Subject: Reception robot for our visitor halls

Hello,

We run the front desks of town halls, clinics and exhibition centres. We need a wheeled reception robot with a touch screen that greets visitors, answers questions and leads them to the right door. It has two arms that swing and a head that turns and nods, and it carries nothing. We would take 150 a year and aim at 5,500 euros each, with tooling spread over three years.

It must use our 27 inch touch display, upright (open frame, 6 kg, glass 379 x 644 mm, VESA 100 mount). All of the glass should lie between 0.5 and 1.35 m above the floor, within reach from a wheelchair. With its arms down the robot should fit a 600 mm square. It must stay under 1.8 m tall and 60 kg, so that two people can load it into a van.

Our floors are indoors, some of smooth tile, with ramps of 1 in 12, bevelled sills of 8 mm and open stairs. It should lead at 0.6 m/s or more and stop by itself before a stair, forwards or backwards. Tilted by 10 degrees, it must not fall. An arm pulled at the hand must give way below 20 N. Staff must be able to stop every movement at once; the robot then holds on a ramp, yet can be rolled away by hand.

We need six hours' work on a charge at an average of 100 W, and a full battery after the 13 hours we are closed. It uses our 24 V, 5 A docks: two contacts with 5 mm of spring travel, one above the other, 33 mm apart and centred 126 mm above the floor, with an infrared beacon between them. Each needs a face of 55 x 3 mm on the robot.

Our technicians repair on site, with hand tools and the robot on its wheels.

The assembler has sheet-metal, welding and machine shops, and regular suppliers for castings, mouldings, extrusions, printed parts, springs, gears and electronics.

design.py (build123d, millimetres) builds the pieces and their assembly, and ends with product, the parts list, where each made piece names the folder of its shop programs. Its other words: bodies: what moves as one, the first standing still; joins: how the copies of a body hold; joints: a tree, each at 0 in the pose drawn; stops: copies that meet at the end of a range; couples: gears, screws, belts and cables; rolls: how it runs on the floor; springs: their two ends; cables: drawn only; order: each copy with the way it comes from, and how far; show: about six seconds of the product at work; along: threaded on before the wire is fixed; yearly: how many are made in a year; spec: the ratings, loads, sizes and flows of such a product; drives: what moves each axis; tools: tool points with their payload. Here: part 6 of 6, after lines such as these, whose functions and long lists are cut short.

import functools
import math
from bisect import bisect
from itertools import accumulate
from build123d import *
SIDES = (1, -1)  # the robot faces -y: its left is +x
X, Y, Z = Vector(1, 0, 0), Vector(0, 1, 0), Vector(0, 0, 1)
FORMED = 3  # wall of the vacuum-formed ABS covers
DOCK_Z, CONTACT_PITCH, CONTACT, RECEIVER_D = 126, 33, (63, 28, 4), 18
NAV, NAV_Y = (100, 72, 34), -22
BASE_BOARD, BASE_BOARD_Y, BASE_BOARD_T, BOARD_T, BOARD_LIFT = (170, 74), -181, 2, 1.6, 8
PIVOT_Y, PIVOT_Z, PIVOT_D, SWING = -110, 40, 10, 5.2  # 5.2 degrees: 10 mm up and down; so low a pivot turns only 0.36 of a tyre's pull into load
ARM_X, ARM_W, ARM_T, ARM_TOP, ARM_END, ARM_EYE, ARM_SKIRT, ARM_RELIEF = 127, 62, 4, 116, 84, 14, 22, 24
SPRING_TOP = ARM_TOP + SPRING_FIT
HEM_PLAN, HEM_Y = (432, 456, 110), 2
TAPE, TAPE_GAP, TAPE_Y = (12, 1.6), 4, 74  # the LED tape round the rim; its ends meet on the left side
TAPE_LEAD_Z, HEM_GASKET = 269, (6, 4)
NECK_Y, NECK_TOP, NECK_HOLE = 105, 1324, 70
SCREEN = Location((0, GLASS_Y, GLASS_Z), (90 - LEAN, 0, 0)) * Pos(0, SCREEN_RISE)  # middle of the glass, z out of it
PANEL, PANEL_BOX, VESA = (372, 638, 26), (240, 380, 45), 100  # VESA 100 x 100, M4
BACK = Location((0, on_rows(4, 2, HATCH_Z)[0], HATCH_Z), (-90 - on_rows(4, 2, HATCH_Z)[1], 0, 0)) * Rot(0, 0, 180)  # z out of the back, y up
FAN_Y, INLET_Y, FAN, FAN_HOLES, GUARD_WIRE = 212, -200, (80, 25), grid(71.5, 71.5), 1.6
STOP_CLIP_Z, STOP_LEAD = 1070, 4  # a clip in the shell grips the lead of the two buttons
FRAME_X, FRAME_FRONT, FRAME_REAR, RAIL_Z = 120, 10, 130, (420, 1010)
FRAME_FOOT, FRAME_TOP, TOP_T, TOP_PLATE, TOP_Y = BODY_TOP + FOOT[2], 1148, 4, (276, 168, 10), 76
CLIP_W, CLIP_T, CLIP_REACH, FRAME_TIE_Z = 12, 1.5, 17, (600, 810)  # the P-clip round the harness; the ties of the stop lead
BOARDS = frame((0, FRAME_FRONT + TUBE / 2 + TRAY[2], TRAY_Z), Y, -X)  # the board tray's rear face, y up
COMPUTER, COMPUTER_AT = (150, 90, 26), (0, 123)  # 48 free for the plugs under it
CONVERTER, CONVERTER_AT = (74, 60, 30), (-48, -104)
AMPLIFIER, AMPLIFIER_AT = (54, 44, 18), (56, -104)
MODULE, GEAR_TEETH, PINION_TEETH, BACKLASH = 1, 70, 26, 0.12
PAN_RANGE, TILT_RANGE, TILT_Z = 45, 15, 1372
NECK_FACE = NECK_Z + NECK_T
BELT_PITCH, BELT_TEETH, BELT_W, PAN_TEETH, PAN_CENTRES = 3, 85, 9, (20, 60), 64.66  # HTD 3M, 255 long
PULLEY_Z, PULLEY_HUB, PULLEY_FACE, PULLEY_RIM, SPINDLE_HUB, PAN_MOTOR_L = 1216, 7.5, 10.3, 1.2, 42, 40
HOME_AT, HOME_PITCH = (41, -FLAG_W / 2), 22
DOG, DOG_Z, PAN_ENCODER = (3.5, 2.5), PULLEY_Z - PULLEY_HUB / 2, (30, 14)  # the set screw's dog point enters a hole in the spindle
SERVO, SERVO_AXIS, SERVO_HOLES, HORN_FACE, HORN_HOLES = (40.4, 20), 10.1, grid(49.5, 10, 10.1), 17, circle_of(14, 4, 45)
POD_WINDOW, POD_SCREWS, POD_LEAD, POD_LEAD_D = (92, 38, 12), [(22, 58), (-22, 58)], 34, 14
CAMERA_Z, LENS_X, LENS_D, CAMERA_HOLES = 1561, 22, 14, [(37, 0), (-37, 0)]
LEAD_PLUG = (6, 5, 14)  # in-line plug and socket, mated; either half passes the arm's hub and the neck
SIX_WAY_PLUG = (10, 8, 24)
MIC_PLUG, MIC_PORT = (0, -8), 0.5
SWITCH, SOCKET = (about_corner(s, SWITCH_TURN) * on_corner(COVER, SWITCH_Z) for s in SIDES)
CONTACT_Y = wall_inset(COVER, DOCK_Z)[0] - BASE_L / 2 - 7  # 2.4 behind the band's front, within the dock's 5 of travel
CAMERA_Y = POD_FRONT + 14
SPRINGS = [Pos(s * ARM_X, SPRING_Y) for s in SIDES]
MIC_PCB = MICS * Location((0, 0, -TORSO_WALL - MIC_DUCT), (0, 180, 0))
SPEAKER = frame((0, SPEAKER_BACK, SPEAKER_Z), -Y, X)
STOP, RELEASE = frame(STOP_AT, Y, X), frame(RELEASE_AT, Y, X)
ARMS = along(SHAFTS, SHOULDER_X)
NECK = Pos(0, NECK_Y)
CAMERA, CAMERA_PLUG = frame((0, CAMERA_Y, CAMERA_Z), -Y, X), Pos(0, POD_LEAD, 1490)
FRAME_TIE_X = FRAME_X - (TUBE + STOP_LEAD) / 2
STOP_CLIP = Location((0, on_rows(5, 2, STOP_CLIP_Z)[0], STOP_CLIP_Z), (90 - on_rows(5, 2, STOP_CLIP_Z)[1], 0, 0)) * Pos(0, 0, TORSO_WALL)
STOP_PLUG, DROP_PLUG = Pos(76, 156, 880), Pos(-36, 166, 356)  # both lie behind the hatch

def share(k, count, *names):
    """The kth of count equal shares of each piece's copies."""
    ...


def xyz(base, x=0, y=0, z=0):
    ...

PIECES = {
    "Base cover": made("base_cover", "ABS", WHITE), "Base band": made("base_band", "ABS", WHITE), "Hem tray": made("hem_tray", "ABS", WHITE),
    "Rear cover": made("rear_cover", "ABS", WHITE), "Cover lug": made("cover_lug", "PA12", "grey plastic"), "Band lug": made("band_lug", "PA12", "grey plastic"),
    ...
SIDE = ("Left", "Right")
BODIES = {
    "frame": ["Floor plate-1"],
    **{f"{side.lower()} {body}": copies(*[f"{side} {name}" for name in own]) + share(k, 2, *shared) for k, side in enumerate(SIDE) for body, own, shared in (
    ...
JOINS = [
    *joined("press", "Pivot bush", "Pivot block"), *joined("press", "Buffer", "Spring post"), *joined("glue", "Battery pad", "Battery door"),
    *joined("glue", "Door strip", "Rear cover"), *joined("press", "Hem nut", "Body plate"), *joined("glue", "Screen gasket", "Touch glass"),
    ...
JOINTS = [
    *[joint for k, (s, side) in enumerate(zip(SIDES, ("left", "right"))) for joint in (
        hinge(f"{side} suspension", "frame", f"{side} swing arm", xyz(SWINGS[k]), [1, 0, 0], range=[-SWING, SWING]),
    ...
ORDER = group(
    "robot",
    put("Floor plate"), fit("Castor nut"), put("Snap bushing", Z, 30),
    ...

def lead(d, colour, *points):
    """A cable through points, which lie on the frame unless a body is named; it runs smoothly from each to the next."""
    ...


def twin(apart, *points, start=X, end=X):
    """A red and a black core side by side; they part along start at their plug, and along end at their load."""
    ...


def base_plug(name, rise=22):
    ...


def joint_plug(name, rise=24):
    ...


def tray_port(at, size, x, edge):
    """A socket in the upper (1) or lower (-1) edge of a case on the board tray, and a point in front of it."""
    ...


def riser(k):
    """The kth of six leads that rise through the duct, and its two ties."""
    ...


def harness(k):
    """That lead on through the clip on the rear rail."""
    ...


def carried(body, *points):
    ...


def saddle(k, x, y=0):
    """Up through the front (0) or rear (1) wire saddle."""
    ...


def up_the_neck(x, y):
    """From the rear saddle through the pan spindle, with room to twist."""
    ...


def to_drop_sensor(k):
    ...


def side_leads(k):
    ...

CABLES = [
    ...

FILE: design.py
    lead(4.5, "grey", *base_plug("drops", 40), (-30, -150, 158), (-28, -70, 168), (-20, 50, 184), *riser(1), (-4, 160, 380), xyz(DROP_PLUG, 16, -3, SIX_WAY_PLUG[2] + 18),
         xyz(DROP_PLUG, z=SIX_WAY_PLUG[2] + 6), xyz(DROP_PLUG, z=SIX_WAY_PLUG[2])),
    *[lead(2.5, "grey", *to_drop_sensor(k)) for k in range(4)],
    *[lead(2.5, colour, *base_plug("contacts", 36), (20, -190, 140), (10, -218, z), (10, CONTACT_Y + CONTACT[1], z))
      for colour, z in (("red", DOCK_Z + CONTACT_PITCH / 2), ("black", DOCK_Z - CONTACT_PITCH / 2))],
    lead(4, "red", *base_plug("socket", 40), (40, -90, 160), (-30, -10, 194), (-104, 120, 192), (-146, 160, 150), xyz(SOCKET, 3.8, 0, -40), xyz(SOCKET, 3.8, 0, -FORMED - 12)),
    lead(5, "red", *base_plug("joints", 40), (-20, -70, 168), (-12, 50, 184), *harness(2), (40, 92, 535), *joint_plug("motor power", 34)),
    lead(5, "red", *base_plug("body", 40), (-3, -70, 168), (-4, 50, 184), *harness(3), (58, 92, 535), *joint_plug("power", 34)),
    lead(4, "grey", *base_plug("bus", 40), (50, -70, 170), (10, 50, 184), *harness(4), (0, 88, 540), *joint_plug("bus", 30)),
    lead(STOP_LEAD, "yellow", *base_plug("stop", 40), (58, -70, 166), (18, 50, 184), *harness(5),
         (FRAME_TIE_X - 6, FRAME_REAR, FRAME_TIE_Z[0] - 50), *[(FRAME_TIE_X, FRAME_REAR, z + rise) for z, rises in zip(FRAME_TIE_Z, ((-14, -6), (0, 6))) for rise in rises],
         (FRAME_TIE_X - 6, FRAME_REAR + 4, FRAME_TIE_Z[1] + 24), xyz(STOP_PLUG, z=-12), xyz(STOP_PLUG)),
    lead(STOP_LEAD, "yellow", *[xyz(STOP_PLUG, z=SIX_WAY_PLUG[2] + rise) for rise in (0, 14)], (20, 162, 990), *[xyz(STOP_CLIP, 0, rise, STOP_LEAD) for rise in (-24, -8, 8, 20)],
         xyz(STOP, 5, 45, -39), xyz(STOP, 5, 19, -39)),
    *[lead(1.4, colour, xyz(STOP, s - 5, 19, -39), xyz(STOP, s - 5, 31, -39), xyz(STOP, -16, 38 + s, -39), xyz(RELEASE, 14, 22 + s, -40), xyz(RELEASE, 2.5 * s, 0, -32), xyz(RELEASE, 2.5 * s, 0, -21))
      for s, colour in zip(SIDES, ("red", "black"))],  # two cores of the stop button's cable run on
    lead(5, "blue", (0, NAV_Y + NAV[1] / 2, 140), (0, 34, 144), (3, 66, 180), *harness(0), (-56, 110, 520), (-72, 80, 610), *tray_port(COMPUTER_AT, COMPUTER, 68, -1)[::-1]),
    lead(4, "red", *joint_plug("converter")[::-1], (18, 76, 550), xyz(BOARDS, CONVERTER_AT[0] + 16, CONVERTER_AT[1] + 16, CONVERTER[2] + 14),
         xyz(BOARDS, CONVERTER_AT[0] + 16, CONVERTER_AT[1] + 14, CONVERTER[2])),
    lead(4, "red", *tray_port(CONVERTER_AT, CONVERTER, -28, 1), (92, 52, 600), *tray_port(COMPUTER_AT, COMPUTER, -68, -1)[::-1]),
    lead(4, "red", *tray_port(CONVERTER_AT, CONVERTER, -20, -1), (68, 10, 452), (68, -40, 520), (50, -90, 700), xyz(SCREEN, 46, -150, -PANEL_BOX[2] - 16), xyz(SCREEN, 46, -150, -PANEL_BOX[2])),
    lead(3, "red", *tray_port(CONVERTER_AT, CONVERTER, 20, -1), (-8, 38, 460), *tray_port(AMPLIFIER_AT, AMPLIFIER, -14, -1)[::-1]),
    lead(3, "black", *tray_port(COMPUTER_AT, COMPUTER, 56, -1), (-86, 52, 600), *tray_port(AMPLIFIER_AT, AMPLIFIER, 18, 1)[::-1]),
    lead(3, "black", *tray_port(AMPLIFIER_AT, AMPLIFIER, 10, -1), (-60, 10, 452), (-20, -90, 440), xyz(SPEAKER, z=-50), xyz(SPEAKER, z=-35)),
    *[lead(d, "black", *tray_port(COMPUTER_AT, COMPUTER, x, 1), (-x, 18, 816), (-x, -60, 776), xyz(SCREEN, -x, -130, -PANEL_BOX[2] - 20), xyz(SCREEN, -x, -130, -PANEL_BOX[2]))
      for d, x in ((6, 20), (4, -20))],
    lead(3.5, "black", *tray_port(COMPUTER_AT, COMPUTER, 0, 1), *saddle(0, 0), (0, 28, FRAME_TOP), xyz(MIC_PCB, *MIC_PLUG, 20), xyz(MIC_PCB, *MIC_PLUG, BOARD_T)),
    lead(4, "black", *tray_port(COMPUTER_AT, COMPUTER, 40, 1), *up_the_neck(-3, -3.5), ("neck", (-8, 88, 1358)),
         *carried("head", (-6, 56, 1420), xyz(CAMERA_PLUG, z=-16), xyz(CAMERA_PLUG))),
    lead(4, "black", *carried("head", xyz(CAMERA_PLUG, z=LEAD_PLUG[2]), (0, POD_LEAD, 1548), (0, 20, CAMERA_Z), (0, CAMERA_Y, CAMERA_Z))),
    lead(3, "orange", *joint_plug("servo")[::-1], (20, 92, 760), *up_the_neck(3.5, -3), *carried("neck", (5, NECK_Y, 1350), (5, NECK_Y, TILT_Z - SERVO_AXIS))),
    lead(4, "black", (-PAN_CENTRES, NECK_Y - 21.15, NECK_FACE + 34), (-60, 68, 1256), (-30, 40, 1236), (-15, 32, 1206), (-13, 30, FRAME_TOP), *saddle(0, -8)[::-1], (30, 76, 760), *joint_plug("pan motor")),
    lead(3, "grey", (-PAN_CENTRES, NECK_Y - PAN_ENCODER[0] / 2, NECK_FACE + PAN_MOTOR_L + 6), (-58, 68, 1266), (-22, 40, 1242), (-8, 33, 1206), (-7, 31, FRAME_TOP), *saddle(0, -4, 4)[::-1],
         (-10, 76, 760), *joint_plug("pan encoder")),
    lead(2.5, "grey", xyz(NECK, HOME_AT[0] + 5, HOME_AT[1], NECK_FACE + 4), (60, NECK_Y - 6, 1234), (60, 70, 1238), (30, 42, 1234), (13, 33, 1206), (12, 30, FRAME_TOP), *saddle(0, 8)[::-1], (-28, 76, 760), *joint_plug("home")),
    *twin(Y, *joint_plug("hem")[::-1], (-12, 76, 540), (50, 76, 420), (120, TAPE_Y, 290), (184, TAPE_Y, 261), (204, TAPE_Y, 261), (210, TAPE_Y, TAPE_LEAD_Z - 2),
          (212, TAPE_Y, TAPE_LEAD_Z), (HEM_PLAN[0] / 2, TAPE_Y, TAPE_LEAD_Z), end=Y / 2),
    *twin(X, *joint_plug("fan")[::-1], (-28, 110, 600), (-10, 165, 760), xyz(BACK, 0, FAN_Y - 54, -12), xyz(BACK, 0, FAN_Y - 39.8, -12)),
    *side_leads(0), *side_leads(1),
]

product = {
    "name": "Reception robot with touch screen",
    "yearly": 150,
    "pieces": PIECES, "bodies": BODIES, "joins": JOINS, "joints": JOINTS, "order": ORDER,
    "stops": [{"joint": f"{side.lower()} suspension", "at": end, "between": [f"{side} swing arm-1", buffer]}
              for k, side in enumerate(SIDE) for end, buffer in zip((-SWING, SWING), share(k, 2, "Buffer"))],
    "springs": [{"copy": f"Wheel spring-{k + 1}", "from": [f"{side.lower()} swing arm", xyz(SPRINGS[k], z=ARM_TOP)], "to": ["frame", xyz(SPRINGS[k], z=SPRING_TOP)]}
                for k, side in enumerate(SIDE)],
    "couples": [*[{"follows": f"{side.lower()} pinion", "drive": f"{side.lower()} shoulder", "ratio": -GEAR_TEETH / PINION_TEETH,
                   "between": share(k, 2, "Shoulder pinion", "Shoulder gear")} for k, side in enumerate(SIDE)],
                {"follows": "pan rotor", "drive": "pan", "between": ["Motor pulley-1", "Spindle pulley-1"], "belt": "Pan belt-1"}],

    # Peaks: wheels at the driver's 8 A, steppers at their holding torque, the servo stalled
    "drives": [*[drive for k, side in enumerate(("left", "right")) for drive in (
        {"joint": f"{side} wheel", "by": share(k, 2, "Wheel motor", "Wheel motor shaft"), "rated": 4, "peak": 9, "speed": 460, "brake": True},
        {"joint": f"{side} shoulder", "by": share(k, 2, "Shoulder motor", "Shoulder motor shaft"), "rated": 3, "peak": 4.5, "speed": 45, "brake": True})],
        {"joint": "pan", "by": ["Pan motor-1", "Pan motor shaft-1"], "rated": 0.8, "peak": 1.2, "speed": 60},
        {"joint": "tilt", "by": ["Tilt servo-1", "Servo horn-1"], "rated": 0.7, "peak": 2, "speed": 40}],
    "rolls": {"along": [0, -1, 0], "wheels": [["left wheel", "Tyre-1"], ["right wheel", "Tyre-2"], *[[f"castor wheel {k + 1}", f"Castor wheel-{k + 1}"] for k in range(4)]]},
    "tools": [*[{"on": f"{side} outer arm shell-1", "at": xyz(ARMS[k], 385, -30 * SIDES[k], 15), "payload_kg": 0} for k, side in enumerate(SIDE)],
              {"on": "Camera-1", "at": xyz(CAMERA), "payload_kg": 0}],
    "cables": CABLES,
    "show": [{"move": {"roll": 400}, "seconds": 1.6},
             {"light": True, "seconds": 0.3},
             {"move": {"pan": 35, "left shoulder": 27, "right shoulder": -40}, "seconds": 1.2},
             {"move": {"pan": -35, "tilt": -12, "left shoulder": -45, "right shoulder": 30}, "seconds": 1.6},
             {"move": {"pan": 0, "tilt": 14}, "seconds": 0.8},
             {"move": {"tilt": 0, "left shoulder": 0, "right shoulder": 0, "roll": 0}, "seconds": 1.4}],
    "spec": {"size": [520, 520, 1583], "grams": 53300,
             "volts": 24, "watts": 100, "run_hours": 6, "mates": [["Display-1", "VESA 100"]]},
}
